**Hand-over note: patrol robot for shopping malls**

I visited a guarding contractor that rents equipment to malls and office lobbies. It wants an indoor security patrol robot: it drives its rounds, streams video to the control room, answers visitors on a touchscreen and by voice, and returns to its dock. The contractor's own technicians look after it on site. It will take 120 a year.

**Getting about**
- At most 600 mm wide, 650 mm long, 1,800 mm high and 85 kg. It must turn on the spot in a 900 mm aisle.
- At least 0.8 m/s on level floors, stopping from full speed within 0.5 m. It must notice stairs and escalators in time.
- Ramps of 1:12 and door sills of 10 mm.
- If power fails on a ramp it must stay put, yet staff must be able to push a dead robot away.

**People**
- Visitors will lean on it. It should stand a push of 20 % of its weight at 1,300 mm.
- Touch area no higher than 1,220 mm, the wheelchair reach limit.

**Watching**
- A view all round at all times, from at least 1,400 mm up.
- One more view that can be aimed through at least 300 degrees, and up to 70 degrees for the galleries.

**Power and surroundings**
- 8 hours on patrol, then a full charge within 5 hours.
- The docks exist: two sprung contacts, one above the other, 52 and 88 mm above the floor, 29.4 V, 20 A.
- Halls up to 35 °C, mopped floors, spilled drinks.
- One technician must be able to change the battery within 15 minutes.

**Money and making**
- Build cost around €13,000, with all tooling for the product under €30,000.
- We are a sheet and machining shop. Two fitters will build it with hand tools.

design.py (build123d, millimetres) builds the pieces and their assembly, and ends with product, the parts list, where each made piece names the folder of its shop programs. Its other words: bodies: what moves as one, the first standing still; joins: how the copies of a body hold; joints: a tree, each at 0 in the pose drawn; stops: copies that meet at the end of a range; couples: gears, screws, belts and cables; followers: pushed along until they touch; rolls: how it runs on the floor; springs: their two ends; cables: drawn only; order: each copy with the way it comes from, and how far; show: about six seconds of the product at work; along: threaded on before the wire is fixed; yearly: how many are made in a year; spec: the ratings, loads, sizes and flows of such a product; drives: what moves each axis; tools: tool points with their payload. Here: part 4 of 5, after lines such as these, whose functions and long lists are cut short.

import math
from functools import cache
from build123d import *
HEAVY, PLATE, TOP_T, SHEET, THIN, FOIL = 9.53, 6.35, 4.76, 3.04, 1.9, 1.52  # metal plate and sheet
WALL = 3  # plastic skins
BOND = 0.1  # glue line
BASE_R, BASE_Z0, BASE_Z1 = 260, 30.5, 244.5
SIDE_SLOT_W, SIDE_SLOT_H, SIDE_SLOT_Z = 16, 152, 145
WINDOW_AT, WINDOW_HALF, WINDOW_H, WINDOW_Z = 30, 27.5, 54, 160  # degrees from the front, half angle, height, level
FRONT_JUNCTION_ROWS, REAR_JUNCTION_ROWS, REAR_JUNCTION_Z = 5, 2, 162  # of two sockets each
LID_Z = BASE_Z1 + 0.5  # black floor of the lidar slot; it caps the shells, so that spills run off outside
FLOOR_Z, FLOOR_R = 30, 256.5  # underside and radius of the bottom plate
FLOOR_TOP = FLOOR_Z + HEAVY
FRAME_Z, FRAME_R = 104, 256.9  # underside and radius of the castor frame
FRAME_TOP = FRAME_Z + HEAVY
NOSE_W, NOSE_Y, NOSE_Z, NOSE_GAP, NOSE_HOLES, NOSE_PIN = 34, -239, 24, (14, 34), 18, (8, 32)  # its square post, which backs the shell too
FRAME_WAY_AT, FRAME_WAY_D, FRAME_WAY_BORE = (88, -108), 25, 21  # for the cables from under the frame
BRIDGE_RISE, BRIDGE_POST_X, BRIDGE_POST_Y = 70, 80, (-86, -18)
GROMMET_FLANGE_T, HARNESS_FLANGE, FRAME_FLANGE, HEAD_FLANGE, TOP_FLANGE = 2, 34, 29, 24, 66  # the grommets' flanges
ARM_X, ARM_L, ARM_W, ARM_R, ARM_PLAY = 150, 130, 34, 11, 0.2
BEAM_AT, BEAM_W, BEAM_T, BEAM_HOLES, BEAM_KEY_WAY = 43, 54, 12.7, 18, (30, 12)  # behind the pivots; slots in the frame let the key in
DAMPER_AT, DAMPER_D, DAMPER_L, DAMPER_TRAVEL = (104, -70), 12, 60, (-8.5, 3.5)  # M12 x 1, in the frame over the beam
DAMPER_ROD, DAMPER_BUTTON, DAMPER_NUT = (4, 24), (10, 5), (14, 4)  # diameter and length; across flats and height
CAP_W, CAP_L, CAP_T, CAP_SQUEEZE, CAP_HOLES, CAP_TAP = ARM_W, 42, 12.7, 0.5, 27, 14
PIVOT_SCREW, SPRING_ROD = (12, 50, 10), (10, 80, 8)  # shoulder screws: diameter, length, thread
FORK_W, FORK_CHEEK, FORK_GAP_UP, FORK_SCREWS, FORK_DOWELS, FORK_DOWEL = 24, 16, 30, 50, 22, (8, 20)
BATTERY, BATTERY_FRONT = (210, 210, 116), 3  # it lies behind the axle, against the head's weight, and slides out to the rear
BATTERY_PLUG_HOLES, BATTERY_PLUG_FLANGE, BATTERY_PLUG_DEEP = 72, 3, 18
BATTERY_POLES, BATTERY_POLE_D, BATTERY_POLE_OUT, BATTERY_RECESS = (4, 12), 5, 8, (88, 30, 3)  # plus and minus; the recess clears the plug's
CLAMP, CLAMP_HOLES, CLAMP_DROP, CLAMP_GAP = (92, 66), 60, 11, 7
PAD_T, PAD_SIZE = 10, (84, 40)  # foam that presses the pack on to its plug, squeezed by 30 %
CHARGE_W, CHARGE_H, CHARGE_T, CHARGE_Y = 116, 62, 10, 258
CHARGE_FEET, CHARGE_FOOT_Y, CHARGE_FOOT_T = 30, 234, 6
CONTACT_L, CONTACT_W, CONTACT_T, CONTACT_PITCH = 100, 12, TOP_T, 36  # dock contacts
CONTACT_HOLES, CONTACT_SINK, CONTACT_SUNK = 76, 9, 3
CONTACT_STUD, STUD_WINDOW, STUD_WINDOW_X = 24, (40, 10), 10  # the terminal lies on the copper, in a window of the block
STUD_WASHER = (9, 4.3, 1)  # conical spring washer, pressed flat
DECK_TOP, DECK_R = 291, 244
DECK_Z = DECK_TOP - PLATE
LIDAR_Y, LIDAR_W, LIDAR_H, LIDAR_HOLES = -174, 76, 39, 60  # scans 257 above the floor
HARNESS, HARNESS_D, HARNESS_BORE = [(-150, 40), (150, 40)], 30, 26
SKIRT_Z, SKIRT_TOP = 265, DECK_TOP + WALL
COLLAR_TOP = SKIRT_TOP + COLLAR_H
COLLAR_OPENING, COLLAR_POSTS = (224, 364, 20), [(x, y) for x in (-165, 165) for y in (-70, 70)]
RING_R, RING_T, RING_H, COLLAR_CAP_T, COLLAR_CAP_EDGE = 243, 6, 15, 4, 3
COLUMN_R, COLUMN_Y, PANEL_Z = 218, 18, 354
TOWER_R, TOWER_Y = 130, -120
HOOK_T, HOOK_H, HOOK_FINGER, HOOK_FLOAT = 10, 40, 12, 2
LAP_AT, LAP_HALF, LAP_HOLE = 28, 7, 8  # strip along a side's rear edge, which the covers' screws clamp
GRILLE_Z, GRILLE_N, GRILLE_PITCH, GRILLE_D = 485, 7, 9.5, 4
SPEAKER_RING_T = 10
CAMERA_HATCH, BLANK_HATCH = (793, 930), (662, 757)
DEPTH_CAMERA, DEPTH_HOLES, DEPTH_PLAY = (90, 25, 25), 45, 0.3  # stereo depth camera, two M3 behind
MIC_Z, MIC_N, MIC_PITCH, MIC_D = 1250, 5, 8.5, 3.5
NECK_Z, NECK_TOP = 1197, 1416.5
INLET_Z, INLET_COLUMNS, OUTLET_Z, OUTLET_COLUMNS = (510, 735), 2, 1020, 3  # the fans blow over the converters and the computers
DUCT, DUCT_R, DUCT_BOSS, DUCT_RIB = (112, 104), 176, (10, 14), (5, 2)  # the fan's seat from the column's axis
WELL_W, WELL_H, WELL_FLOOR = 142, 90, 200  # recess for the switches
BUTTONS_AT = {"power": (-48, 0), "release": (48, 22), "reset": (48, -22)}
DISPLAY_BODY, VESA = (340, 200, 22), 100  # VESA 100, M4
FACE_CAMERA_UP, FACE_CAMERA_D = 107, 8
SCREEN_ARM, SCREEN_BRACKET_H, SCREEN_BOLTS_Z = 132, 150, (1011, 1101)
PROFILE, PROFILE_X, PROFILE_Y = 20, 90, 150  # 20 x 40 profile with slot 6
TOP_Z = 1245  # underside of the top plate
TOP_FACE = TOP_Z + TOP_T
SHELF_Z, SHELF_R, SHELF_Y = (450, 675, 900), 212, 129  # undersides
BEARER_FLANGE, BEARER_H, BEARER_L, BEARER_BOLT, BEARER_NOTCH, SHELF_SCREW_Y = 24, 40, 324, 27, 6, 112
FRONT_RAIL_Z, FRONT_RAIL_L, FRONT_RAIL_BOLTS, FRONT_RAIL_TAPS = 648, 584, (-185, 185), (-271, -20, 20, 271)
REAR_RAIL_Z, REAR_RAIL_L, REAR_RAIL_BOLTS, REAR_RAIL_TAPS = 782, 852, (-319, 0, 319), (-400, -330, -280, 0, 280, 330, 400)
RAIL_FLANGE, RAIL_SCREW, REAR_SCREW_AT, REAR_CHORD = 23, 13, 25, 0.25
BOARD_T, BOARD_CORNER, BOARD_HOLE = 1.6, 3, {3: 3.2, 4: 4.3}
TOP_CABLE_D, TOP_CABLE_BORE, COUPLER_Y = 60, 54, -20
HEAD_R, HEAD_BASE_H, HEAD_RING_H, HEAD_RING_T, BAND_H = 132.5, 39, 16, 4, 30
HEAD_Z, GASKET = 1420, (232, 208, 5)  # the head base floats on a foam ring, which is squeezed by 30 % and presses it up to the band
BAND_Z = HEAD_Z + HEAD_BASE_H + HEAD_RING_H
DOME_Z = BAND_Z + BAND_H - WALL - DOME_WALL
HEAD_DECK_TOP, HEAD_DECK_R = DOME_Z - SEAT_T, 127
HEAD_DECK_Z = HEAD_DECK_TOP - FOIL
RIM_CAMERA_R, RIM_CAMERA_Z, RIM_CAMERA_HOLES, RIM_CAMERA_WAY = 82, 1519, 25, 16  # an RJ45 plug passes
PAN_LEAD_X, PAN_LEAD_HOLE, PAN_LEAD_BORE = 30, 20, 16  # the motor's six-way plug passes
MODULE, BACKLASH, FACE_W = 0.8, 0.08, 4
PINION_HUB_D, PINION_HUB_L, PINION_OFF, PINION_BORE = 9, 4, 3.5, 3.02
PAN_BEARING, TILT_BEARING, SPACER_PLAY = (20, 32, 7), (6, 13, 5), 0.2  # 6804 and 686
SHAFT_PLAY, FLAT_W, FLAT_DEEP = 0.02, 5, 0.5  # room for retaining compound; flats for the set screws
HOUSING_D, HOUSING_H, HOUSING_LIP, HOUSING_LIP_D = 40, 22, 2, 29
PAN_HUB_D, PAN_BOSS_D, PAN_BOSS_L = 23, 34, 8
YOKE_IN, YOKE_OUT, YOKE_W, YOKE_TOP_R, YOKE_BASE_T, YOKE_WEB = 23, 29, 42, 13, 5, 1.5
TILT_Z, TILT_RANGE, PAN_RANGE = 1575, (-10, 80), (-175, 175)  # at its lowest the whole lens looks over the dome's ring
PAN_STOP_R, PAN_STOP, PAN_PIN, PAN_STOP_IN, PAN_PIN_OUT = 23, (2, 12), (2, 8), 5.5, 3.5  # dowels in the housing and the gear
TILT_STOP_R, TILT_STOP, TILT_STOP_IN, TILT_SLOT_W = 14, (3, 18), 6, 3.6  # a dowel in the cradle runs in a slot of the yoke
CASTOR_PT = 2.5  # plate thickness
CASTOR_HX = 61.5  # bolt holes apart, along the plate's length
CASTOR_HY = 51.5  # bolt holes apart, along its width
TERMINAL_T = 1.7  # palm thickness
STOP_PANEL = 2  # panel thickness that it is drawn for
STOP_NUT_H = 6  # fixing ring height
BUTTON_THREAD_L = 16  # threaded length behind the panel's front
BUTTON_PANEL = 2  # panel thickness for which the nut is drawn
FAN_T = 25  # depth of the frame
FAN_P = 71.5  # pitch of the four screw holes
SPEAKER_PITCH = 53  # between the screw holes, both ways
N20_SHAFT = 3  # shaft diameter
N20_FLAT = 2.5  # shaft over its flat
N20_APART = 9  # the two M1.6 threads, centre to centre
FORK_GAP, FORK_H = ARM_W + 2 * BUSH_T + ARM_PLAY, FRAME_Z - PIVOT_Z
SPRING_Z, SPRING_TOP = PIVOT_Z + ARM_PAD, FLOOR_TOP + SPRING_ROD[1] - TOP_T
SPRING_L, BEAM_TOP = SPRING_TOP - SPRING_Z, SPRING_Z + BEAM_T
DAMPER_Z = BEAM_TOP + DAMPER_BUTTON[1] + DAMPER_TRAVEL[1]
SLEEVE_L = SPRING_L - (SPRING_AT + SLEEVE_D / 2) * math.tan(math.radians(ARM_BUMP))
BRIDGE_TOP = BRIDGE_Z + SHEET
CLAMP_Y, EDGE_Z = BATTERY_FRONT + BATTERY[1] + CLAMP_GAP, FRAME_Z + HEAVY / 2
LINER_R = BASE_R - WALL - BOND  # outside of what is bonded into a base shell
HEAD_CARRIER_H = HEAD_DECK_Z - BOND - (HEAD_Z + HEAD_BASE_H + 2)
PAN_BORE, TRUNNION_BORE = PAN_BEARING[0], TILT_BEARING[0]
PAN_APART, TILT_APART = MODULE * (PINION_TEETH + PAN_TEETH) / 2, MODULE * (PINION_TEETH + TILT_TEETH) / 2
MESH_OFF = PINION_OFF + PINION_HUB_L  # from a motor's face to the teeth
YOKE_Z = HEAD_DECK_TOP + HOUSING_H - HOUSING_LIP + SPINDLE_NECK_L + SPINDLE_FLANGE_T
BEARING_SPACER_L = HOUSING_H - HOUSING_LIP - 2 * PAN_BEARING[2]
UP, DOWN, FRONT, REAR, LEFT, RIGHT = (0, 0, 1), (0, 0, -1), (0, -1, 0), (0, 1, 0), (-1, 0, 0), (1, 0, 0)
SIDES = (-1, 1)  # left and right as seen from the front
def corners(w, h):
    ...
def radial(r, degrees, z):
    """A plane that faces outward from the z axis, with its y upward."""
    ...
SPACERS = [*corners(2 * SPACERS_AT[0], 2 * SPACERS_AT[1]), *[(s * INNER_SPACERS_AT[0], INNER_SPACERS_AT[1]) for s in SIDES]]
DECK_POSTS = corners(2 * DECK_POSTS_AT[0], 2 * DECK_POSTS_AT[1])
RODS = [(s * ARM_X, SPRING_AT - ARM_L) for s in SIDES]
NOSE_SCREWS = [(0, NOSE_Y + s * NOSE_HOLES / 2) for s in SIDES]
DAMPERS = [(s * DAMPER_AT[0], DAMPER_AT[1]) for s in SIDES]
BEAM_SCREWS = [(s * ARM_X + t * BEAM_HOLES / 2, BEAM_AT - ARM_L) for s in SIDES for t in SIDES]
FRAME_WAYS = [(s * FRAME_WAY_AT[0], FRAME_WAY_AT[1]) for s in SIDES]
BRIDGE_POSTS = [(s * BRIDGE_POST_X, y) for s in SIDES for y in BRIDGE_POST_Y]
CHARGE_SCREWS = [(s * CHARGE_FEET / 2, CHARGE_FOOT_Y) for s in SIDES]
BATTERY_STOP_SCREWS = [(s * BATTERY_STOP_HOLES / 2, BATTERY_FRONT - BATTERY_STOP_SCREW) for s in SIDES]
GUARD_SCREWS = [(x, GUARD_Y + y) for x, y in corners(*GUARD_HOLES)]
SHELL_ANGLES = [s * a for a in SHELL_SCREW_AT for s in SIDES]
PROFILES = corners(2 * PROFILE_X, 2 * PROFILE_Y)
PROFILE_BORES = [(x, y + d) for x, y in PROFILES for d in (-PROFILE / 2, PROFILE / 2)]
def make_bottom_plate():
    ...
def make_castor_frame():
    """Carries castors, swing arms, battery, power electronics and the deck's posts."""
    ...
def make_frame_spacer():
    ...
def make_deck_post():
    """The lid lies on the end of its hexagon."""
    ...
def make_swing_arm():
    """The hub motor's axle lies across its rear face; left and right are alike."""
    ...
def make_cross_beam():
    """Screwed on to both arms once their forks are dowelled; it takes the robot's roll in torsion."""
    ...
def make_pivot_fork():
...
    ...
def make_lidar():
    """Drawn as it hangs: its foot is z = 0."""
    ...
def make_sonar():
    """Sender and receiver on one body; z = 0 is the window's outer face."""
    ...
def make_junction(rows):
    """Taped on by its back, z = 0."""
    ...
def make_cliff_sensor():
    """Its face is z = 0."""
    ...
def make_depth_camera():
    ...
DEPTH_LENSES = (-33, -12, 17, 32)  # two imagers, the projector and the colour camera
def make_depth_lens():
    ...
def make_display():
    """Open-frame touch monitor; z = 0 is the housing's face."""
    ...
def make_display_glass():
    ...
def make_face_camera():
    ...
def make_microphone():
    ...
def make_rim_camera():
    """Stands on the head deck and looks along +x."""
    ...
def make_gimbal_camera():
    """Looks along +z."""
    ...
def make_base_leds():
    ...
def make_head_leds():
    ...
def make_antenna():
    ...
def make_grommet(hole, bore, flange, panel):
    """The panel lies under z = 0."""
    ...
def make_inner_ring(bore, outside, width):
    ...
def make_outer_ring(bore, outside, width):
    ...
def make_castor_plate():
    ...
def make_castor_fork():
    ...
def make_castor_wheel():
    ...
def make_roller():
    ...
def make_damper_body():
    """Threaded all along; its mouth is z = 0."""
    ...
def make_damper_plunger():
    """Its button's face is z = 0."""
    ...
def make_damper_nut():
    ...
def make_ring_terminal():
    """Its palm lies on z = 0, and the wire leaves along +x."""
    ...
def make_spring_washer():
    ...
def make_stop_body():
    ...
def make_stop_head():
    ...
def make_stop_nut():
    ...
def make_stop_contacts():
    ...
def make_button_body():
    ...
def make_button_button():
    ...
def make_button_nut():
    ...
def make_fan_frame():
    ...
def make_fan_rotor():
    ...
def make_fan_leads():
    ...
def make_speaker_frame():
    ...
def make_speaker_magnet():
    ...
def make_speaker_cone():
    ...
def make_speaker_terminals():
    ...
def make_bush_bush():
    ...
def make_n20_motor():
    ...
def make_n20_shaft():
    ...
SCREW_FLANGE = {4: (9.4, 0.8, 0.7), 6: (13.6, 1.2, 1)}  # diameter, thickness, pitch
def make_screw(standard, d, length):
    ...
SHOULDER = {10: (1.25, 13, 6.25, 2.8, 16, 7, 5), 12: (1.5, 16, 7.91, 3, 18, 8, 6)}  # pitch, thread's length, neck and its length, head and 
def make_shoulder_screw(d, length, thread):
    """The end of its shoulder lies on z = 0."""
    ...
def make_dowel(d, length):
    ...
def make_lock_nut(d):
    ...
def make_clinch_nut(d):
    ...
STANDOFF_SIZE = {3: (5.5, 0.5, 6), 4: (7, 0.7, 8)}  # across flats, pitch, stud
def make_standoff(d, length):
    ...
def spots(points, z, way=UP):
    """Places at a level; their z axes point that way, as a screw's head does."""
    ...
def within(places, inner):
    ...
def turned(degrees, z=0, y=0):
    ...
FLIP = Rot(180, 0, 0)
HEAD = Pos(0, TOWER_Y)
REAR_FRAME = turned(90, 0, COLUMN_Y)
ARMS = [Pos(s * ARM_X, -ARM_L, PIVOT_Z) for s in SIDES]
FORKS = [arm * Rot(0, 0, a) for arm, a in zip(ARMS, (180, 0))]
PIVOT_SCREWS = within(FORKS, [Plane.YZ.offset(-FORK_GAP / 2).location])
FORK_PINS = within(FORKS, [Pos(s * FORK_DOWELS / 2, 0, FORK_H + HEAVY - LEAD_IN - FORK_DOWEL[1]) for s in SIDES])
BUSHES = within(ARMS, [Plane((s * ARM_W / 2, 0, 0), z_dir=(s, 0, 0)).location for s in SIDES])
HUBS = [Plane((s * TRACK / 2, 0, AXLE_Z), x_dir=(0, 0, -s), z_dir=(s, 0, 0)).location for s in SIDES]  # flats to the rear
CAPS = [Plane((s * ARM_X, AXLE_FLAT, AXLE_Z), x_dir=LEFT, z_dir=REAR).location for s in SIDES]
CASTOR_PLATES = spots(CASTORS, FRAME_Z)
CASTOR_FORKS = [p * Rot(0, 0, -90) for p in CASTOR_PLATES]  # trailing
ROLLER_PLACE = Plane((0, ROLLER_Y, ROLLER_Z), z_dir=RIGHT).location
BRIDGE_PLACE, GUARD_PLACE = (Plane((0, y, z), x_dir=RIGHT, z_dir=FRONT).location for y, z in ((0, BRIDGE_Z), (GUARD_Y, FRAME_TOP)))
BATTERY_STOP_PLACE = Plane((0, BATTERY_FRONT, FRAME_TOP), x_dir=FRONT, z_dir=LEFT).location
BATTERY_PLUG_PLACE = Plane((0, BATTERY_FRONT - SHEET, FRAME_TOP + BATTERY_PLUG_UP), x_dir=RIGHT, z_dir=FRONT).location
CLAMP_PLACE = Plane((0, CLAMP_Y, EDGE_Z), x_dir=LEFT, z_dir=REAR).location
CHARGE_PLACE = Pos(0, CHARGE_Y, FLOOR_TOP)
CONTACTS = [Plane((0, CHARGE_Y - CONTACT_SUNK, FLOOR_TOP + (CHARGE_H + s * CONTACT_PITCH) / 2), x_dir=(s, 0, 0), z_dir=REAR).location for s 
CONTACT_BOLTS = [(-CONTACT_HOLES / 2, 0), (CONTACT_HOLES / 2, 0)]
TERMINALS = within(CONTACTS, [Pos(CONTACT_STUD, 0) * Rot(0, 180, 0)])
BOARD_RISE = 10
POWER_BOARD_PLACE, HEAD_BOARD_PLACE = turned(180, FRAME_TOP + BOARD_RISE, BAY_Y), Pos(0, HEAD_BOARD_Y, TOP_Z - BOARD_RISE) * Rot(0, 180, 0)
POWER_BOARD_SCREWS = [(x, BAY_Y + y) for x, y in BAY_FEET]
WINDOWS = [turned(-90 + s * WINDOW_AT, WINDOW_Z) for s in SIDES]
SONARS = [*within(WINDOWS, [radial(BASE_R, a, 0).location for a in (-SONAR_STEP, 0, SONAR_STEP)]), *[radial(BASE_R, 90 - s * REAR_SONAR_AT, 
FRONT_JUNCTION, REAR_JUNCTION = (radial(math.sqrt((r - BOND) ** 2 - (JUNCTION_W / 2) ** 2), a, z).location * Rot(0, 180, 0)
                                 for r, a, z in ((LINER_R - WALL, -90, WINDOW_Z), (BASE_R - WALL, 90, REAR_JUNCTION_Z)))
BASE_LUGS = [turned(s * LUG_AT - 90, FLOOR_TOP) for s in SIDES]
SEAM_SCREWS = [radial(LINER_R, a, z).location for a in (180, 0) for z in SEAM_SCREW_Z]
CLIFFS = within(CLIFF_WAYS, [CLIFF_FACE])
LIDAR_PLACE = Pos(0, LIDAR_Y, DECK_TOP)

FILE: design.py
COLLAR_CAP_Z = COLLAR_TOP + RING_H
BASE_STRIP, HEAD_STRIP = turned(-90, COLLAR_TOP + 3), turned(-90, HEAD_Z + HEAD_BASE_H + 3, TOWER_Y)

BEARERS = [Plane((s * BEARER_X, 0, z), x_dir=(s, 0, 0), z_dir=(0, -s, 0)).location for z in SHELF_Z for s in SIDES]
FRONT_RAILS, REAR_RAILS = ([Pos(0, 0, z) * Rot(0, 180, 0), Pos(0, 0, z)] for z in (FRONT_RAIL_Z, REAR_RAIL_Z))
HOOK_PLACES = [hook * Pos(0, HOOK_T / 2, z) * Plane.XZ.location for hook in HOOKS for z in SHELF_TOPS[::2]]  # four left, four right
LAP_STRIPS = [turned(90 + LAP_AT, REAR_RAIL_Z, COLUMN_Y) * FLIP, turned(90 - LAP_AT, REAR_RAIL_Z, COLUMN_Y)]


def post_bolts(y, levels, sheet=THIN):
    """Screws from the outside into two posts, through a sheet."""
    return [Plane((s * (PROFILE_X + PROFILE / 2 + sheet), y, z), z_dir=(s, 0, 0)).location for s in SIDES for z in levels]


BEARER_NUTS = [*[Plane((PROFILE_X - BEARER_X, -THIN, s * SHELF_SCREW_Y), z_dir=FRONT).location for s in SIDES],
               *[Plane((0, -BEARER_BOLT, s * PROFILE_Y), z_dir=LEFT).location for s in SIDES]]
CLINCH_SEATS = {  # the clinch nuts of each sheet
    4: {"Bridge-1": within(SEAM_SCREWS, [Pos(0, 0, BRIDGE_END - SHEET - LINER_R) * FLIP]),
        **{f"{name}-{k}": [p * Pos(0, 0, -deep) * FLIP for p in places if p.position.X * s > 0] for k, s in enumerate(SIDES, 1)
           for name, places, deep in (("Front rail", DOOR_SCREWS + PANEL_SCREWS, WALL + THIN),
                                      ("Rear rail", within([REAR_FRAME], COVER_SCREWS + SWITCH_SCREWS), 2 * WALL + BOND + REAR_CHORD + THIN))}},
    5: {f"Shelf bearer-{k}": within([bearer], BEARER_NUTS) for k, bearer in enumerate(BEARERS, 1)},
}
CLINCH_NUTS = {d: [(sheet, place) for sheet, places in seats.items() for place in places] for d, seats in CLINCH_SEATS.items()}
DUCTS = [REAR_FRAME * radial(DUCT_R, 0, z).location for z in INLET_Z]
FANS = within(DUCTS, [turned(90, -FAN_T)])  # they blow into the column
ANTENNAS = spots([(-142, 100), (142, 100)], TOP_FACE + BOND)
CAMERA_HATCH_PLACE, BLANK_HATCH_PLACE = (STRIP_FACE.location * Pos(0, sum(h) / 2) for h in (CAMERA_HATCH, BLANK_HATCH))
DEPTH_CAMERAS = [CAMERA_HATCH_PLACE * LOW_CAMERA_SEAT, HIGH_CAMERA_PLACE]
DEPTH_SCREWS = spots([(-DEPTH_HOLES / 2, 0), (DEPTH_HOLES / 2, 0)], -DEPTH_CAMERA[2] - WALL, DOWN)
BEHIND_STRIP = STRIP_FACE.offset(-WALL - BOND).location
SPEAKER_RING_PLACE = BEHIND_STRIP * Pos(0, GRILLE_Z, -SPEAKER_RING_T)
SPEAKER_PLACE = SPEAKER_RING_PLACE * Pos(0, 0, -2)
SWITCH_FACE = REAR_FRAME * radial(WELL_FLOOR, 0, WELL_Z).location
BUTTONS = [SWITCH_FACE * Pos(*spot) for spot in BUTTONS_AT.values()]
NUT_SHIFT = Pos(0, 0, STOP_PANEL - WALL)

HEAD_DECK = HEAD * Pos(0, 0, HEAD_DECK_TOP)
PAN_BEARINGS = [HEAD_DECK, HEAD_DECK * Pos(0, 0, PAN_BEARING[2] + BEARING_SPACER_L)]
PAN_GEAR_PLACE = HEAD_DECK * Pos(0, 0, -MESH_OFF - FACE_W)
TILT_AXIS = HEAD * Pos(0, 0, TILT_Z)
CRADLE_PLACE = TILT_AXIS * Rot(0, -90, 0)
MOTORS = [HEAD_DECK * Plane((0, PAN_APART, 0), x_dir=LEFT, z_dir=DOWN).location,
          TILT_AXIS * Plane((YOKE_OUT - YOKE_WEB, 0, -TILT_APART), x_dir=REAR, z_dir=RIGHT).location]  # pan, tilt
PINIONS = within(MOTORS, [Pos(0, 0, PINION_OFF)])
TRUNNIONS = [TILT_AXIS * Plane((s * YOKE_OUT, 0, 0), x_dir=REAR, z_dir=(s, 0, 0)).location for s in SIDES]
TILT_BEARINGS = within(TRUNNIONS, [Pos(0, 0, -TILT_BEARING[2])])
MOTOR_SCREWS = [(-N20_APART / 2, 0), (N20_APART / 2, 0)]


def unit_screws(names, plate=SHEET):
    return [UNITS[n][6] * p for n in names for p in (spots(UNITS[n][4], FLANGE_T) if UNITS[n][5] else spots(UNITS[n][4], -plate, DOWN))]


FRAME_UNITS, BRIDGE_UNITS = list(UNITS)[:3], list(UNITS)[3:7]
SHELF_UNITS = [list(UNITS)[7 + 3 * k:10 + 3 * k] for k in range(3)]

# What a set of fasteners holds: its size and its places. Machine screws without a lock nut go in with medium thread locker.
# Those that clamp ABS, which liquid locker cracks, carry a dry, plastic-safe one and are seated at 0.35 N m.
FASTENERS = {
    "castors": ("Button screw M6x10", within(CASTOR_PLATES, spots(corners(CASTOR_HX, CASTOR_HY), -CASTOR_PT, DOWN))),
    "spacer feet": ("Flange screw M6x16", spots(SPACERS, FLOOR_Z, DOWN)),
    "frame": ("Flange screw M6x16", spots(SPACERS, FRAME_TOP)),
    "deck posts": ("Flange screw M6x16", spots(DECK_POSTS, FRAME_Z, DOWN)),
    "deck": ("Flange screw M6x16", spots(DECK_POSTS, DECK_TOP)),
    "forks": ("Cap screw M6x20", within(FORKS, [Pos(s * FORK_SCREWS / 2, 0, FORK_H + HEAVY) for s in SIDES])),
    "nose post": ("Cap screw M6x20", spots(NOSE_SCREWS, FRAME_TOP)),
    "left axle": ("Cap screw M6x25", within(CAPS[:1], [Pos(0, s * CAP_HOLES / 2, CAP_T) for s in SIDES])),
    "right axle": ("Cap screw M6x25", within(CAPS[1:], [Pos(0, s * CAP_HOLES / 2, CAP_T) for s in SIDES])),
    "beam": ("Cap screw M6x25", spots(BEAM_SCREWS, BEAM_TOP)),
    "post feet": ("Cap screw M5x20", spots(PROFILE_BORES, DECK_Z, DOWN)),
    "top plate": ("Cap screw M5x20", spots(PROFILE_BORES, TOP_FACE)),
    "battery plug": ("Button screw M4x6", within([BATTERY_PLUG_PLACE], [Pos(s * BATTERY_PLUG_HOLES / 2, 0, BATTERY_PLUG_FLANGE) for s in SIDES])),
    "battery stop": ("Button screw M5x12", spots(BATTERY_STOP_SCREWS, FRAME_TOP + SHEET)),
    "battery clamp": ("Button screw M5x12", within([CLAMP_PLACE], [Pos(s * CLAMP_HOLES / 2, 0, SHEET) for s in SIDES])),
    "guard": ("Button screw M4x10", spots(GUARD_SCREWS, FRAME_TOP + THIN)),
    "frame units": ("Button screw M4x8", unit_screws(FRAME_UNITS)),
    "bridge units": ("Button screw M4x10", unit_screws(BRIDGE_UNITS)),
    "bridge posts": (f"Standoff M4x{BRIDGE_RISE}", spots(BRIDGE_POSTS, FRAME_TOP)),
    "bridge": ("Button screw M4x10", spots(BRIDGE_POSTS, BRIDGE_TOP)),
    "power board posts": ("Standoff M4x10", spots(POWER_BOARD_SCREWS, FRAME_TOP)),
    "power board": ("Button screw M4x8", spots(POWER_BOARD_SCREWS, FRAME_TOP + BOARD_RISE + BOARD_T)),
    "charge block": ("Button screw M4x12", spots(CHARGE_SCREWS, FLOOR_TOP + CHARGE_FOOT_T)),
    "contacts": ("Countersunk screw M4x20", within(CONTACTS, spots(CONTACT_BOLTS, CONTACT_T))),
    "contact nuts": ("Lock nut M4", within(CONTACTS, spots(CONTACT_BOLTS, CONTACT_SUNK - CHARGE_T, DOWN))),
    "studs": ("Countersunk screw M4x16", within(CONTACTS, spots([(CONTACT_STUD, 0)], CONTACT_T))),
    "stud nuts": ("Lock nut M4", within(TERMINALS, [Pos(0, 0, TERMINAL_T + STUD_WASHER[2])])),
    "brake release": ("Button screw M4x12", unit_screws(["Brake release"], PLATE)),
    "cliff mounts": ("Tapping screw 2.9x16", within(CLIFF_WAYS, spots(CLIFF_SCREWS, DECK_TOP))),
    "lidar": ("Button screw M3x8", within([LIDAR_PLACE], spots(corners(LIDAR_HOLES, LIDAR_HOLES), SHEET))),
    "lidar plate": ("Button screw M4x8", spots(LIDAR_PLATE_SCREWS, DECK_TOP + SHEET)),
    "front shell": ("Flange screw M4x12", SEAM_SCREWS),
    "rear shell": ("Flange screw M4x12", [radial(BASE_R, 90 + a, EDGE_Z).location for a in SHELL_ANGLES]),
    "skirt": ("Button screw M4x10", spots(SKIRT_SCREWS, SKIRT_TOP)),
    "collar posts": ("Standoff M4x40", spots(COLLAR_POSTS, DECK_TOP)),
    "collar": ("Standoff M4x15", spots(COLLAR_POSTS, COLLAR_TOP)),
    "collar cap": ("Button screw M4x10", spots(COLLAR_POSTS, COLLAR_CAP_Z + COLLAR_CAP_T)),
    **{f"bearers {k}": ("Button screw M5x25", [p for s in SIDES for p in post_bolts(s * PROFILE_Y, [z], 0)]) for k, z in enumerate(BEARER_BOLTS_Z)},
    **{f"shelf {k}": ("Button screw M5x8", spots(SHELF_SCREWS, SHELF_TOPS[k])) for k in range(3)},
    **{f"units {k}": ("Button screw M4x10", unit_screws(SHELF_UNITS[k])) for k in range(3)},
    "fans": ("Tapping screw 4.2x38", within(FANS, spots(corners(FAN_P, FAN_P), 0, DOWN))),
    "front rails": ("Button screw M5x8", post_bolts(-PROFILE_Y, [FRONT_RAIL_Z + z for z in FRONT_RAIL_BOLTS])),
    "rear rails": ("Button screw M5x8", post_bolts(PROFILE_Y, [REAR_RAIL_Z + z for z in REAR_RAIL_BOLTS])),
    "screen": ("Button screw M5x8", post_bolts(-PROFILE_Y, SCREEN_BOLTS_Z)),
    "display": ("Button screw M4x8", within([DISPLAY_PLACE], spots(corners(VESA, VESA), -DISPLAY_BACK - THIN, DOWN))),
    "lower panel": ("Button screw M4x8", DOOR_SCREWS),
    "middle panel": ("Button screw M4x8", PANEL_SCREWS),
    "service cover": ("Button screw M4x12", within([REAR_FRAME], COVER_SCREWS)),
    "switch panel": ("Button screw M4x12", within([REAR_FRAME], SWITCH_SCREWS)),
    "speaker": ("Tapping screw 2.9x9.5", within([SPEAKER_PLACE], spots(corners(SPEAKER_PITCH, SPEAKER_PITCH), 0, DOWN))),
    "low camera": ("Button screw M3x6", within(DEPTH_CAMERAS[:1], DEPTH_SCREWS)),
    "high camera": ("Button screw M3x6", within(DEPTH_CAMERAS[1:], DEPTH_SCREWS)),
    "head coupler": ("Button screw M4x10", unit_screws(["Head coupler"], TOP_T)),
    "head board posts": ("Standoff M3x10", spots(HEAD_BOARD_SCREWS, TOP_Z, DOWN)),
    "head board": ("Button screw M3x6", spots(HEAD_BOARD_SCREWS, TOP_Z - BOARD_RISE - BOARD_T, DOWN)),
    "neck": ("Tapping screw 4.2x16", spots(NECK_SCREWS, TOP_Z, DOWN)),
    "head": ("Cap screw M5x20", within([HEAD], spots(HEAD_POSTS, TOP_Z, DOWN))),
    "head deck": ("Button screw M5x12", within([HEAD], spots(HEAD_POSTS, HEAD_DECK_TOP))),
    "dome": ("Tapping screw 2.9x9.5", within([HEAD], spots(SEAT_SCREWS, HEAD_DECK_Z, DOWN))),
    "baffle": ("Tapping screw 2.9x9.5", within([HEAD], spots(BAFFLE_SCREWS, HEAD_DECK_Z, DOWN))),
    "rim cameras": ("Button screw M3x8", within(within([HEAD], RIM_CAMERAS), spots([(0, s * RIM_CAMERA_HOLES / 2) for s in SIDES], HEAD_DECK_Z, DOWN))),
    "pan housing": ("Button screw M3x8", within([HEAD], spots(HOUSING_SCREWS, HEAD_DECK_Z, DOWN))),
    "yoke": ("Button screw M3x10", within([HEAD], spots(YOKE_SCREWS, YOKE_Z + YOKE_BASE_T))),
    "pan motor": ("Cap screw M1.6x3", within(MOTORS[:1], spots(MOTOR_SCREWS, FOIL))),
    "tilt motor": ("Cap screw M1.6x3", within(MOTORS[1:], spots(MOTOR_SCREWS, YOKE_WEB))),
    **{f"{axis} pinion": ("Set screw M2x3", [p * Plane((0, N20_FLAT - N20_SHAFT / 2 + 3, PINION_HUB_L / 2), z_dir=REAR).location]) for axis, p in zip(("pan", "tilt"), PINIONS)},
    "pan gear": ("Set screw M3x6", [PAN_GEAR_PLACE * Plane((PAN_BORE / 2 - FLAT_DEEP + 6, 0, -PAN_BOSS_L / 2), z_dir=RIGHT).location]),
    "trunnions": ("Set screw M3x6", [TILT_AXIS * Pos(x, 0, tip + 6) for x, _, tip in CRADLE_TAPS[:2]]),
    "camera": ("Set screw M3x6", [TILT_AXIS * Pos(0, 0, CRADLE_TAPS[2][2] + 6)]),
}
STANDARDS = {"Cap screw": "ISO4762", "Button screw": "ISO7380", "Countersunk screw": "ISO10642", "Set screw": "ISO4026", "Tapping screw": "TAPPING",
             "Flange screw": "ISO7380-2", "Lock nut": "ISO10511"}


def size_of(name):
    kind, size = name.rsplit(" ", 1)
    return kind, *(float(v) if "." in v else int(v) for v in size.lstrip("M").split("x"))


def make_fastener(name):
    kind, *size = size_of(name)
    if kind == "Standoff":
        return make_standoff(*size)
    if kind == "Lock nut":
        return make_lock_nut(*size)
    return make_screw(STANDARDS[kind], *size)


def copies(piece, places):
    return [place * piece for place in places]


def fasteners(name):
    return copies(make_fastener(name), [p for size, places in FASTENERS.values() if size == name for p in places])


def unit(name):
    return UNITS[name][6] * make_unit(name)


if __name__ == "__main__":
    assembly = Compound(children=[
        Pos(0, 0, FLOOR_Z) * make_bottom_plate(),  # Bottom plate-1
        Pos(0, 0, FRAME_Z) * make_castor_frame(),  # Castor frame-1
        *copies(make_frame_spacer(), spots(SPACERS, FLOOR_TOP)),  # Frame spacer
        *copies(make_deck_post(), spots(DECK_POSTS, FRAME_TOP)),  # Deck post
        *copies(make_castor_plate(), CASTOR_PLATES),  # Castor plate
        *copies(make_castor_fork(), CASTOR_FORKS),  # Castor fork
        *copies(make_castor_wheel(), CASTOR_FORKS),  # Castor wheel
        Pos(0, NOSE_Y, NOSE_Z) * make_nose_post(),  # Nose post-1
        ROLLER_PLACE * Pos(0, 0, -NOSE_PIN[1] / 2) * make_dowel(*NOSE_PIN),  # Nose pin-1
        ROLLER_PLACE * make_roller(),  # Anti-tip roller-1
        *copies(make_pivot_fork(), FORKS),  # Pivot fork
        *copies(make_dowel(*FORK_DOWEL), FORK_PINS),  # Fork dowel
        *copies(make_shoulder_screw(*PIVOT_SCREW), PIVOT_SCREWS),  # Pivot screw
        *copies(make_swing_arm(), ARMS),  # Swing arm
        Pos(0, BEAM_AT - ARM_L, SPRING_Z) * make_cross_beam(),  # Cross beam-1
        *copies(make_damper_body(), spots(DAMPERS, DAMPER_Z)),  # Damper body
        *copies(make_damper_plunger(), spots(DAMPERS, BEAM_TOP)),  # Damper plunger
        *copies(make_damper_nut(), spots(DAMPERS, FRAME_TOP)),  # Damper nut
        *copies(make_bush_bush(), BUSHES),  # Pivot bush
        *copies(make_axle_cap(), CAPS),  # Axle cap
        *copies(make_shoulder_screw(*SPRING_ROD), spots(RODS, FLOOR_TOP)),  # Spring rod
        *copies(make_droop_ring(), spots(RODS, FLOOR_TOP)),  # Droop ring
        *copies(make_bump_sleeve(), spots(RODS, SPRING_TOP - SLEEVE_L)),  # Bump sleeve
        *copies(make_spring(), spots(RODS, SPRING_Z)),  # Spring
        *copies(make_spring_cap(), spots(RODS, SPRING_TOP)),  # Spring cap
        *copies(make_hub_stator(), HUBS),  # Hub stator
        *copies(make_hub_encoder(), within(HUBS, [Pos(0, 0, 3)])),  # Hub encoder
        *copies(make_hub_rotor(), HUBS),  # Hub rotor
        *copies(make_hub_magnets(), HUBS),  # Hub magnets
        *copies(make_hub_bearing(), within(HUBS, [Pos(0, 0, s * HUB_BEARING[2] - HUB_BEARING[1] / 2) for s in SIDES])),  # Hub bearing
        *copies(make_hub_tyre(), HUBS),  # Hub tyre
        *copies(make_hub_brake(), HUBS),  # Hub brake
        *copies(make_hub_brake_disc(), HUBS),  # Hub brake disc
        BRIDGE_PLACE * make_bridge(),  # Bridge-1
        GUARD_PLACE * make_battery_guard(),  # Battery guard-1
        BATTERY_STOP_PLACE * make_battery_stop(),  # Battery stop-1
        BATTERY_PLUG_PLACE * make_battery_plug(),  # Battery plug-1
        *copies(make_battery_pole(), [BATTERY_PLUG_PLACE * Pos(x, 0, BATTERY_PLUG_DEEP) for x in BATTERY_POLES]),  # Battery terminal
        CLAMP_PLACE * make_battery_clamp(),  # Battery clamp-1
        CLAMP_PLACE * Pos(0, CLAMP[1] - CLAMP_DROP - PAD_SIZE[1] / 2 - 4, -PAD_T) * make_battery_pad(),  # Battery pad-1
        Pos(0, BATTERY_FRONT + BATTERY[1] / 2, FRAME_TOP) * make_battery(),  # Battery-1
        POWER_BOARD_PLACE * make_power_board(),  # Power board-1
        CHARGE_PLACE * make_charge_block(),  # Charge block-1
        *copies(make_charge_strip(), CONTACTS),  # Charge strip
        *copies(make_ring_terminal(), TERMINALS),  # Ring terminal
        *copies(make_spring_washer(), within(TERMINALS, [Pos(0, 0, TERMINAL_T)])),  # Spring washer
        *copies(make_cliff_mount(), within(CLIFF_WAYS, [Pos(0, 0, DECK_Z)])),  # Cliff mount
        *copies(make_cliff_sensor(), CLIFFS),  # Cliff sensor
        unit("Servo drive"),  # Servo drive-1
        unit("Motion controller"),  # Motion controller-1
        unit("Contactor"),  # Contactor-1
        unit("Safety relay"),  # Safety relay-1
        unit("Sonar controller"),  # Sonar controller-1
        unit("Edge evaluator"),  # Edge evaluator-1
        unit("Converter 24 V"),  # Converter 24 V-1
        unit("Brake release"),  # Brake release-1
        turned(-90) * make_front_shell(),  # Front shell-1
        turned(90) * make_rear_shell(),  # Rear shell-1
        *copies(make_sensor_window(), WINDOWS),  # Sensor window
        turned(-90, WINDOW_Z) * make_window_frame(),  # Window frame-1
        *copies(make_sonar(), SONARS),  # Sonar
        FRONT_JUNCTION * make_junction(FRONT_JUNCTION_ROWS),  # Front junction-1

        REAR_JUNCTION * make_junction(REAR_JUNCTION_ROWS),  # Rear junction-1
        *copies(make_seam_strip(), [turned(a, SIDE_SLOT_Z) for a in (180, 0)]),  # Seam strip
        *copies(make_base_lug(), BASE_LUGS),  # Base lug
        turned(-90) * make_bumper(),  # Bumper-1
        Pos(0, 0, LID_Z) * make_lid(),  # Lid-1
        *copies(make_lid_upstand(), spots(HARNESS, LID_Z)),  # Lid upstand
        turned(90, LID_Z) * make_slot_cover(),  # Slot cover-1
        Pos(0, 0, DECK_Z) * make_deck(),  # Deck-1
        LIDAR_PLACE * make_lidar_plate(),  # Lidar plate-1
        LIDAR_PLACE * make_lidar(),  # Lidar-1
        *copies(make_grommet(HARNESS_D, HARNESS_BORE, HARNESS_FLANGE, PLATE), spots(HARNESS, DECK_TOP)),  # Harness grommet
        *copies(make_grommet(FRAME_WAY_D, FRAME_WAY_BORE, FRAME_FLANGE, HEAVY), spots(FRAME_WAYS, FRAME_TOP)),  # Frame grommet
        Pos(0, 0, SKIRT_Z) * make_collar_skirt(),  # Collar skirt-1
        Pos(0, 0, SKIRT_TOP) * make_collar(),  # Collar-1
        turned(-90, COLLAR_TOP + BOND) * make_base_light_ring(),  # Base light ring-1
        turned(-90, COLLAR_TOP + BOND) * make_base_led_carrier(),  # Base LED carrier-1
        BASE_STRIP * make_base_leds(),  # Base LED strip-1
        Pos(0, 0, COLLAR_CAP_Z) * make_collar_cap(),  # Collar cap-1
        *copies(make_column_post(), spots(PROFILES, DECK_TOP)),  # Column post
        *copies(make_shelf_bearer(), BEARERS),  # Shelf bearer
        *copies(make_shelf(), [Pos(0, 0, z) for z in SHELF_Z]),  # Shelf
        *copies(make_clinch_nut(4), [place for _, place in CLINCH_NUTS[4]]),  # Clinch nut M4
        *copies(make_clinch_nut(5), [place for _, place in CLINCH_NUTS[5]]),  # Clinch nut M5
        Pos(0, 0, TOP_Z) * make_top_plate(),  # Top plate-1
        *copies(make_grommet(TOP_CABLE_D, TOP_CABLE_BORE, TOP_FLANGE, TOP_T), spots(TOP_CABLE_WAYS, TOP_FACE)),  # Top grommet
        *copies(make_front_rail(), FRONT_RAILS),  # Front rail
        *copies(make_rear_rail(), REAR_RAILS),  # Rear rail
        unit("Converter 19 V"),  # Converter 19 V-1
        unit("Converter 12 V"),  # Converter 12 V-1
        unit("Converter 5 V"),  # Converter 5 V-1
        unit("Navigation computer"),  # Navigation computer-1
        unit("Video computer"),  # Video computer-1
        unit("Ethernet switch"),  # Ethernet switch-1
        unit("Router"),  # Router-1
        unit("Amplifier"),  # Amplifier-1
        unit("Light controller"),  # Light controller-1
        unit("Head coupler"),  # Head coupler-1
        *copies(make_fan_frame(), FANS),  # Fan frame
        *copies(make_fan_rotor(), FANS),  # Fan rotor
        *copies(make_fan_leads(), FANS),  # Fan leads
        *copies(make_antenna(), ANTENNAS),  # Antenna
        HEAD_BOARD_PLACE * make_head_board(),  # Head board-1
        Location() * make_left_side(),  # Left side-1
        Location() * make_right_side(),  # Right side-1
        *copies(make_skin_hook(), HOOK_PLACES),  # Skin hook
        *copies(make_lap_strip(), LAP_STRIPS),  # Lap strip
        Location() * make_lower_panel(),  # Lower panel-1
        Location() * make_middle_panel(),  # Middle panel-1
        CAMERA_HATCH_PLACE * make_camera_hatch(),  # Camera hatch-1
        BLANK_HATCH_PLACE * make_blank_hatch(),  # Blank hatch-1
        *copies(make_depth_camera(), DEPTH_CAMERAS),  # Depth camera
        *copies(make_depth_lens(), within(DEPTH_CAMERAS, [Pos(x, 0, -1.5) for x in DEPTH_LENSES])),  # Depth lens
        SPEAKER_RING_PLACE * make_speaker_ring(),  # Speaker ring-1
        SPEAKER_PLACE * make_speaker_frame(),  # Speaker frame-1
        SPEAKER_PLACE * make_speaker_magnet(),  # Speaker magnet-1
        SPEAKER_PLACE * make_speaker_cone(),  # Speaker cone-1
        SPEAKER_PLACE * make_speaker_terminals(),  # Speaker terminals-1
        REAR_FRAME * make_service_cover(),  # Service cover-1
        *copies(make_fan_duct(), DUCTS),  # Fan duct
        *copies(make_inlet_filter(), within(DUCTS, [Pos(0, -DUCT_IN[1] / 2, FILTER_Z)])),  # Inlet filter
        REAR_FRAME * make_switch_panel(),  # Switch panel-1
        SWITCH_FACE * make_stop_body(),  # Stop body-1
        SWITCH_FACE * make_stop_head(),  # Stop head-1
        SWITCH_FACE * NUT_SHIFT * make_stop_nut(),  # Stop nut-1
        SWITCH_FACE * make_stop_contacts(),  # Stop contacts-1
        *copies(make_button_body(), BUTTONS),  # Button body
        *copies(make_button_button(), BUTTONS),  # Button face
        *copies(make_button_nut(), within(BUTTONS, [NUT_SHIFT])),  # Button nut
        HOUSING_PLACE * make_screen_housing(),  # Screen housing-1
        DISPLAY_PLACE * make_display(),  # Display-1
        DISPLAY_PLACE * make_display_glass(),  # Display glass-1
        DISPLAY_PLACE * Pos(0, FACE_CAMERA_UP) * make_face_camera(),  # Face camera-1
        BRACKET_PLACE * make_screen_bracket(),  # Screen bracket-1
        turned(-90, 0, TOWER_Y) * make_neck(),  # Neck-1
        HEAD * Pos(0, 0, NECK_TOP - WALL) * make_neck_cap(),  # Neck cap-1
        HEAD * Pos(0, 0, NECK_TOP) * make_neck_gasket(),  # Neck gasket-1
        Location() * make_sensor_panel(),  # Sensor panel-1
        BEHIND_STRIP * Pos(0, MIC_Z) * make_microphone(),  # Microphone-1
        HEAD * Pos(0, 0, HEAD_Z + HEAD_BASE_H) * FLIP * make_head_base(),  # Head base-1
        turned(-90, HEAD_Z + HEAD_BASE_H + BOND, TOWER_Y) * make_head_light_ring(),  # Head light ring-1
        turned(-90, HEAD_DECK_Z - BOND - HEAD_CARRIER_H, TOWER_Y) * make_head_led_carrier(),  # Head LED carrier-1
        HEAD_STRIP * make_head_leds(),  # Head LED strip-1
        HEAD * Pos(0, 0, BAND_Z) * make_head_band(),  # Head band-1
        HEAD * Pos(0, 0, DOME_Z) * make_dome(),  # Dome-1
        HEAD * Pos(0, 0, DOME_Z) * make_dome_ring(),  # Dome ring-1
        HEAD_DECK * make_dome_seat(),  # Dome seat-1
        *copies(make_head_post(), within([HEAD], spots(HEAD_POSTS, TOP_FACE))),  # Head post
        HEAD * Pos(0, 0, HEAD_DECK_Z) * make_head_deck(),  # Head deck-1
        HEAD_DECK * Pos(PAN_LEAD_X, PAN_APART) * make_grommet(PAN_LEAD_HOLE, PAN_LEAD_BORE, HEAD_FLANGE, FOIL),  # Head grommet-1
        HEAD_DECK * make_baffle(),  # Baffle-1
        *copies(make_rim_camera(), within([HEAD_DECK], RIM_CAMERAS)),  # Rim camera
        HEAD_DECK * make_pan_housing(),  # Pan housing-1
        *copies(make_outer_ring(*PAN_BEARING), PAN_BEARINGS),  # Pan bearing outer
        *copies(make_inner_ring(*PAN_BEARING), PAN_BEARINGS),  # Pan bearing inner
        HEAD_DECK * Pos(0, 0, PAN_BEARING[2]) * make_bearing_spacer(),  # Bearing spacer-1
        HEAD_DECK * Pos(0, 0, HOUSING_H - HOUSING_LIP) * make_pan_spindle(),  # Pan spindle-1
        PAN_GEAR_PLACE * make_pan_gear(),  # Pan gear-1
        HEAD_DECK * Pos(0, PAN_STOP_R, PAN_STOP_IN - PAN_STOP[1]) * make_dowel(*PAN_STOP),  # Pan stop-1
        PAN_GEAR_PLACE * Pos(0, -PAN_STOP_R, FACE_W + PAN_PIN_OUT - PAN_PIN[1]) * make_dowel(*PAN_PIN),  # Pan pin-1
        HEAD * Pos(0, 0, YOKE_Z) * make_yoke(),  # Yoke-1
        *copies(make_n20_motor(), MOTORS),  # Gimbal motor
        *copies(make_n20_shaft(), MOTORS),  # Gimbal motor shaft
        *copies(make_pinion(), PINIONS),  # Pinion
        *copies(make_outer_ring(*TILT_BEARING), TILT_BEARINGS),  # Tilt bearing outer
        *copies(make_inner_ring(*TILT_BEARING), TILT_BEARINGS),  # Tilt bearing inner
        TRUNNIONS[0] * make_tilt_pin(),  # Tilt pin-1
        TRUNNIONS[1] * make_tilt_gear(),  # Tilt gear-1
        CRADLE_PLACE * make_cradle(),  # Cradle-1
        CRADLE_PLACE * Pos(TILT_STOP_SEAT) * Pos(0, 0, -TILT_STOP_IN) * make_dowel(*TILT_STOP),  # Tilt stop-1
        TILT_AXIS * Plane.XZ.location * make_gimbal_camera(),  # Gimbal camera-1
        *fasteners("Button screw M3x10"),  # Button screw M3x10
        *fasteners("Button screw M3x6"),  # Button screw M3x6
        *fasteners("Button screw M3x8"),  # Button screw M3x8
        *fasteners("Button screw M4x10"),  # Button screw M4x10
        *fasteners("Button screw M4x12"),  # Button screw M4x12
        *fasteners("Button screw M4x6"),  # Button screw M4x6
        *fasteners("Button screw M4x8"),  # Button screw M4x8
        *fasteners("Button screw M5x12"),  # Button screw M5x12
        *fasteners("Button screw M5x25"),  # Button screw M5x25
        *fasteners("Button screw M5x8"),  # Button screw M5x8
        *fasteners("Button screw M6x10"),  # Button screw M6x10
        *fasteners("Cap screw M1.6x3"),  # Cap screw M1.6x3
        *fasteners("Cap screw M5x20"),  # Cap screw M5x20
        *fasteners("Cap screw M6x20"),  # Cap screw M6x20
        *fasteners("Cap screw M6x25"),  # Cap screw M6x25
        *fasteners("Countersunk screw M4x16"),  # Countersunk screw M4x16
        *fasteners("Countersunk screw M4x20"),  # Countersunk screw M4x20
        *fasteners("Flange screw M4x12"),  # Flange screw M4x12
        *fasteners("Flange screw M6x16"),  # Flange screw M6x16
        *fasteners("Lock nut M4"),  # Lock nut M4
        *fasteners("Set screw M2x3"),  # Set screw M2x3
        *fasteners("Set screw M3x6"),  # Set screw M3x6
        *fasteners("Standoff M3x10"),  # Standoff M3x10
        *fasteners("Standoff M4x10"),  # Standoff M4x10
        *fasteners("Standoff M4x15"),  # Standoff M4x15
        *fasteners("Standoff M4x40"),  # Standoff M4x40
        *fasteners("Standoff M4x70"),  # Standoff M4x70
        *fasteners("Tapping screw 2.9x16"),  # Tapping screw 2.9x16
        *fasteners("Tapping screw 2.9x9.5"),  # Tapping screw 2.9x9.5
        *fasteners("Tapping screw 4.2x16"),  # Tapping screw 4.2x16
        *fasteners("Tapping screw 4.2x38"),  # Tapping screw 4.2x38
    ])


# ---------------------------------------------------------------- the product

def n(name, *numbers):
    """Copies by their numbers."""
    return [f"{name}-{k}" for k in numbers]


def every(name, count):
    return n(name, *range(1, count + 1))


def one(*names):
    return [f"{name}-1" for name in names]


def screws(*sets):
    """The copies that belong to those sets of fasteners."""
    used, names = {}, {}
    for held, (size, places) in FASTENERS.items():
        first = used.get(size, 0)
        names[held], used[size] = n(size, *range(first + 1, first + len(places) + 1)), first + len(places)
    return [copy for held in sets for copy in names[held]]


def at(place, x=0, y=0, z=0):
    return [round(v, 3) for v in (place * Pos(x, y, z)).position]


def axis_of(place):
    return [round(v, 5) + 0 for v in Plane(place).z_dir]


def put(names, way=UP, travel=60):
    return {"put": names if isinstance(names, list) else [names], "from": list(way), "travel": travel}


def drive_in(held, clear=12):
    """A step for each direction from which the fasteners of a set go in."""
    size, places = FASTENERS[held]
    kind, *sizes = size_of(size)
    ways = {}
    for copy, place in zip(screws(held), places):
        ways.setdefault(tuple(axis_of(place)), []).append(copy)
    return [put(names, way, clear + (sizes[1] if kind.endswith("screw") else 0)) for way, names in ways.items()]


def nuts_in(sheet):
    return [f"Clinch nut M{d}-{k}" for d, nuts in CLINCH_NUTS.items() for k, (seat, _) in enumerate(nuts, 1) if seat == sheet]


def clinch(sheet):
    """A step for each direction from which the nuts of a sheet are pressed in."""
    ways = {}
    for copy, place in zip(nuts_in(sheet), [place for seats in CLINCH_SEATS.values() for place in seats.get(sheet, [])]):
        ways.setdefault(tuple(axis_of(place)), []).append(copy)
    return [put(names, way, 4) for way, names in ways.items()]


def group(name, *steps):
    return {"group": name, "steps": list(steps)}


def against(way):
    return [-v + 0 for v in way]


def female(d, pitch, points, z0, z1):
    return [{"male": False, "d": d, "pitch": pitch, "from": [x, y, z0], "to": [x, y, z1]} for x, y in points]


def male(d, pitch, z0, z1):
    return [{"male": True, "d": d, "pitch": pitch, "from": [0, 0, z0], "to": [0, 0, z1]}]


def bought(name, grams, finish, material, threads=None, **more):
    return {"bought": name, "grams": grams, "finish": finish, "material": material, **({"threads": threads} if threads else {}), **more}


def standard(name):
    kind, *size = size_of(name)
    if kind == "Flange screw":
        d, length = size
        return bought(f"flanged button head screw M{d} x {length}, ISO 7380-2, 10.9", round(0.0055 * d ** 2 * (length + 2 * d), 1), "blackened steel", "alloy steel",
                      male(d, SCREW_FLANGE[d][2], 0, -length))
    if kind != "Standoff":
        return {"bought": f"{STANDARDS[kind]} {name.rsplit(' ', 1)[1]}", **({"finish": "blackened steel"} if kind == "Button screw" else {})}
    (d, length), (flats, pitch, stud) = size, STANDOFF_SIZE[size[0]]
    return bought(f"male-female hexagon standoff M{d} x {length} + {stud}, {flats} across flats, brass", round(0.0074 * flats ** 2 * length, 1), "brass", "brass",
                  male(d, pitch, -1.5 * pitch, -stud) + female(d, pitch, [(0, 0)], length, length - stud))


def shoulder_screw(d, length, thread, grams):
    pitch, long, _, neck_l, *_ = SHOULDER[d]
    return bought(f"shoulder screw {d} x {length}, M{thread}, ISO 7379, 12.9", grams, "blackened steel", "alloy steel 12.9", male(thread, pitch, -neck_l, -long))


def dowel(d, length):
    return {"bought": f"ISO2338 {d}x{length}"}


STEEL, ALLOY, SHEET_ALLOY = "mild steel S235", "aluminium 6061-T6", "aluminium 5052-H32"
WHITE, BLACK, OPAL = "#f4f5f7 plastic", "#232427 plastic", "#aab4f2 plastic"
MADE = {  # material and finish
    "Bottom plate": (STEEL, "black paint"), "Castor frame": (STEEL, "zinc steel"), "Frame spacer": ("free-cutting steel 11SMnPb30", "zinc steel"),
    "Deck post": (ALLOY, "black aluminium"), "Spring cap": (STEEL, "zinc steel"),
    "Droop ring": ("rubber NR", "black rubber"), "Bump sleeve": ("TPU", "black rubber"), "Spring": ("spring steel", "blackened steel"),
    "Swing arm": (ALLOY, "aluminium"), "Pivot fork": (ALLOY, "aluminium"), "Axle cap": (ALLOY, "aluminium"), "Bridge": (SHEET_ALLOY, "aluminium"),
    "Battery stop": (STEEL, "zinc steel"), "Battery clamp": (STEEL, "zinc steel"), "Battery guard": (SHEET_ALLOY, "aluminium"), "Battery pad": ("foam", "dark grey foam"),
    "Power board": ("FR4", "green"), "Head board": ("FR4", "green"), "Charge block": ("PA12", BLACK), "Charge strip": ("copper", "nickel"),
    "Front shell": ("ABS", WHITE), "Rear shell": ("ABS", WHITE), "Sensor window": ("acrylic", "#d3d7de plastic"), "Window frame": ("ABS", "#9a9da3 plastic"),
    "Seam strip": ("ABS", BLACK), "Base lug": ("ABS", WHITE), "Lid": ("ABS", BLACK), "Lid upstand": ("ABS", BLACK), "Deck": (ALLOY, "black aluminium"),
    "Lidar plate": (SHEET_ALLOY, "aluminium"), "Cliff mount": ("PA12", BLACK), "Base LED carrier": ("ABS", WHITE), "Head LED carrier": ("ABS", WHITE),
    "Collar skirt": ("ABS", WHITE), "Collar": ("ABS", WHITE), "Base light ring": ("acrylic", OPAL), "Collar cap": ("ABS", WHITE),
    "Column post": ("aluminium 6063-T6", "aluminium"), "Shelf bearer": (SHEET_ALLOY, "aluminium"), "Shelf": (SHEET_ALLOY, "aluminium"), "Top plate": (ALLOY, "aluminium"),
    "Front rail": (SHEET_ALLOY, "black paint"), "Rear rail": (SHEET_ALLOY, "black paint"), "Left side": ("ABS", WHITE), "Right side": ("ABS", WHITE),
    "Skin hook": ("ABS", WHITE), "Lap strip": ("ABS", WHITE), "Neck gasket": ("foam", "black foam"),
    "Lower panel": ("ABS", BLACK), "Middle panel": ("ABS", BLACK), "Camera hatch": ("PA12", BLACK), "Blank hatch": ("PA12", BLACK), "Speaker ring": ("ABS", BLACK),
    "Service cover": ("ABS", WHITE), "Switch panel": ("PA12", WHITE), "Screen housing": ("ABS", "#2b3540 plastic"), "Screen bracket": (SHEET_ALLOY, "aluminium"),
    "Neck": ("ABS", BLACK), "Neck cap": ("ABS", BLACK), "Sensor panel": ("PA12", BLACK), "Head base": ("ABS", BLACK), "Head light ring": ("acrylic", OPAL),
    "Head band": ("ABS", WHITE), "Dome": ("PC", "clear"), "Dome ring": ("ABS", WHITE), "Dome seat": ("ABS", BLACK), "Head post": (ALLOY, "aluminium"),
    "Head deck": (STEEL, "black paint"), "Baffle": ("PA12", BLACK), "Pan housing": (ALLOY, "aluminium"), "Bearing spacer": (ALLOY, "aluminium"),
    "Pan spindle": (ALLOY, "aluminium"), "Pan gear": ("acetal (POM)", "white plastic"), "Yoke": ("PA12", BLACK), "Pinion": ("brass C360", "brass"),
    "Tilt pin": ("brass C360", "brass"), "Tilt gear": ("brass C360", "brass"), "Cradle": ("acetal (POM)", BLACK),
    "Cross beam": (ALLOY, "aluminium"), "Nose post": (ALLOY, "aluminium"), "Slot cover": ("ABS", WHITE), "Fan duct": ("PA12", BLACK),
}
HUB_MOTOR = "brushless servo hub motor 6.5 inch, 24 V 160 W, 8 N m, 1400 line encoder, spring-applied brake 8 N m, 24 V 6 W"
CASTOR = "swivel castor, top plate 77 x 67, 75 x 25 polyurethane, 22 trail, 104 high, 75 kg"
DAMPER = "hydraulic damper M12 x 1, 12 stroke, 6 N s/mm, with return spring, button and lock nut"
PLUG = "floating blind-mate battery plug, two poles 60 A, six signal contacts"
FAN = "axial fan 80 x 80 x 25, 12 V, 64 m3/h"
SPEAKER = "full-range loudspeaker 66 x 66 x 33, 4 ohm, 5 W"
STOP = "emergency stop button 22 mm, 40 mm head, twist release, 2 NC"
PUSH = "panel push button 19 mm, momentary, flush, 5 A"
GEAR_MOTOR = "micro metal gear motor N20, 12 V, 100 rpm, encoder"
MONITOR = "open-frame touch monitor 14 inch, 12 V 10 W, VESA 100"
STEREO = "stereo depth camera 90 x 25 x 25, USB 5 V 2 W"
BOUGHT = {
    "Hub stator": bought(HUB_MOTOR, 1650, "copper", "steel"), "Hub encoder": bought(HUB_MOTOR, 20, "green plastic", "FR4"),
    "Hub rotor": bought(HUB_MOTOR, 700, "black aluminium", "aluminium"), "Hub magnets": bought(HUB_MOTOR, 260, "nickel", "steel"),
    "Hub bearing": bought(HUB_MOTOR, 39, "steel", "steel"), "Hub tyre": bought(HUB_MOTOR, 300, "black rubber", "rubber"),
    "Hub brake": bought(HUB_MOTOR, 600, "zinc steel", "steel"), "Hub brake disc": bought(HUB_MOTOR, 50, "dark grey", "aluminium"),
    "Pivot screw": shoulder_screw(*PIVOT_SCREW, 67), "Spring rod": shoulder_screw(*SPRING_ROD, 64),
    "Fork dowel": dowel(*FORK_DOWEL), "Nose pin": dowel(*NOSE_PIN), "Pan stop": dowel(*PAN_STOP), "Pan pin": dowel(*PAN_PIN), "Tilt stop": dowel(*TILT_STOP),
    "Castor plate": bought(CASTOR, 153, "zinc steel", "zinc steel"), "Castor fork": bought(CASTOR, 194, "zinc steel", "zinc steel"),
    "Castor wheel": bought(CASTOR, 87, "grey", "rubber"),
    "Anti-tip roller": bought("solid nylon roller 40 x 13, plain bore for an 8 mm axle, 100 kg", 18, "black plastic", "pa6"),
    "Damper body": bought(DAMPER, 34, "blackened steel", "steel", male(DAMPER_D, 1, 0, DAMPER_L)), "Damper plunger": bought(DAMPER, 5, "steel", "steel"),
    "Damper nut": bought(DAMPER, 2, "blackened steel", "steel", female(DAMPER_D, 1, [(0, 0)], 0, DAMPER_NUT[1])),
    "Ring terminal": bought("bare ring terminal 4 mm2, M4", 1.6, "tin", "copper, tinned"),
    "Spring washer": bought("conical spring washer M4, DIN 6796, 4.3 x 9 x 1", 0.4, "zinc steel", "spring steel"),
    "Front junction": bought("self-adhesive sensor junction block, ten latching sockets", 22, "grey plastic", "abs"),
    "Rear junction": bought("self-adhesive sensor junction block, four latching sockets", 10, "grey plastic", "abs"),
    "Pivot bush": bought("flanged plain bush 12 x 14 x 15, flange 20, plastic", 1.12, "dark grey plastic", "filled pa6 with solid lubricant"),
    "Battery": bought("lithium-ion battery pack 25.2 V 65 Ah with protection board (BMS), thermistor, remote switch and blind-mate socket", 9500, "blue plastic", "abs"),
    "Battery plug": bought(PLUG, 43, "black plastic", "pbt, glass-filled"), "Battery terminal": bought(PLUG, 6, "silver", "copper"),
    "Cliff sensor": bought("time-of-flight cliff sensor 20 x 8 x 12, 1.3 m, 5 V 0.1 W", 4, "black plastic", "pc"),
    "Sonar": bought("ultrasonic range sensor with two transducers, 5 V 0.1 W", 12, "#8d9097 plastic", "abs"),
    "Bumper": bought("self-adhesive rubber safety edge 24 x 10, 830 long, two-wire with end resistor", 150, "black rubber", "rubber EPDM"),
    "Lidar": bought("planar lidar 360 degrees, 30 m, 5 V 2 W", 190, "black plastic", "pc", female(3, 0.5, corners(LIDAR_HOLES, LIDAR_HOLES), 0, -UNIT_TAP)),
    "Harness grommet": bought("rubber grommet for a 30 mm hole, 30 x 26, 6.35 mm panel", 3.2, "black rubber", "rubber", flexible=True),
    "Top grommet": bought("rubber grommet for a 60 mm hole, 60 x 54, 4.76 mm panel", 8.5, "black rubber", "rubber", flexible=True),
    "Frame grommet": bought("rubber grommet for a 25 mm hole, 25 x 21, 9.53 mm panel", 3.2, "black rubber", "rubber", flexible=True),
    "Head grommet": bought("rubber grommet for a 20 mm hole, 20 x 16, 1.5 mm panel", 1.4, "black rubber", "rubber", flexible=True),
    "Base LED strip": bought("self-adhesive RGB LED strip 5 V 6 W, 1.4 m", 45, "white plastic", "FR4"),
    "Head LED strip": bought("self-adhesive RGB LED strip 5 V 3 W, 0.7 m", 25, "white plastic", "FR4"),
    "Clinch nut M4": {"bought": "CLINCH M4"}, "Clinch nut M5": {"bought": "CLINCH M5"},
    **{name: bought(text, grams, finish, "aluminium" if "aluminium" in finish else "abs", None if flange else female(4, 0.7, holes, 0, UNIT_TAP))
       for name, (text, grams, finish, _, holes, flange, *_) in UNITS.items()},
    "Fan frame": bought(FAN, 43.5, "black plastic", "pbt, glass-filled"), "Fan rotor": bought(FAN, 30, "dark grey plastic", "pbt, glass-filled"),
    "Fan leads": bought(FAN, 0.18, "red and black plastic", "copper wire in pvc"),
    "Antenna": bought("self-adhesive 4G and Wi-Fi puck antenna", 25, "black plastic", "abs"),
    "Depth camera": bought(STEREO, 70, "#0c0c0e plastic", "aluminium", female(3, 0.5, [(s * DEPTH_HOLES / 2, 0) for s in SIDES], -DEPTH_CAMERA[2], 4 - DEPTH_CAMERA[2])),
    "Depth lens": bought(STEREO, 0.5, "#8f9aa8 plastic", "glass"),
    "Speaker frame": bought(SPEAKER, 88, "zinc steel", "zinc steel"), "Speaker magnet": bought(SPEAKER, 47, "black ferrite", "hard ferrite"),
    "Speaker cone": bought(SPEAKER, 2.2, "black paper", "paper", flexible=True), "Speaker terminals": bought(SPEAKER, 0.5, "tin", "tinned brass on fibre board"),
    "Inlet filter": bought("filter mat G2, 10 mm", 3, "dark grey foam", "foam"),
    "Stop body": bought(STOP, 14, "yellow plastic", "pa6", male(22, 1.5, -13, -0.5)), "Stop head": bought(STOP, 14, "red plastic", "pa6"),
    "Stop nut": bought(STOP, 4, "grey plastic", "pa6", female(22, 1.5, [(0, 0)], -STOP_PANEL - STOP_NUT_H, -STOP_PANEL)), "Stop contacts": bought(STOP, 28, "grey plastic", "pa6"),
    "Button body": bought(PUSH, 21.6, "stainless steel", "stainless steel 304", male(19, 1, 0, -BUTTON_THREAD_L)),
    "Button face": bought(PUSH, 3.6, "stainless steel", "stainless steel 304"),
    "Button nut": bought(PUSH, 4.2, "nickel", "nickel brass", female(19, 1, [(0, 0)], -BUTTON_PANEL, -BUTTON_PANEL - 3)),
    "Display": bought(MONITOR, 1150, "black paint", "steel", female(4, 0.7, corners(VESA, VESA), -DISPLAY_BACK, UNIT_TAP - DISPLAY_BACK)),
    "Display glass": bought(MONITOR, 350, "#7fa9d6 plastic", "glass"),
    "Face camera": bought("USB camera module 5 V 1 W", 6, "#8f9aa8 plastic", "pc"),
    "Microphone": bought("four-capsule microphone array with gasket, USB 5 V", 20, "black plastic", "abs"),
    "Rim camera": bought("wide-angle network camera module, PoE 2 W", 35, "#30343a plastic", "aluminium", female(3, 0.5, [(0, s * RIM_CAMERA_HOLES / 2) for s in SIDES], 0, UNIT_TAP)),
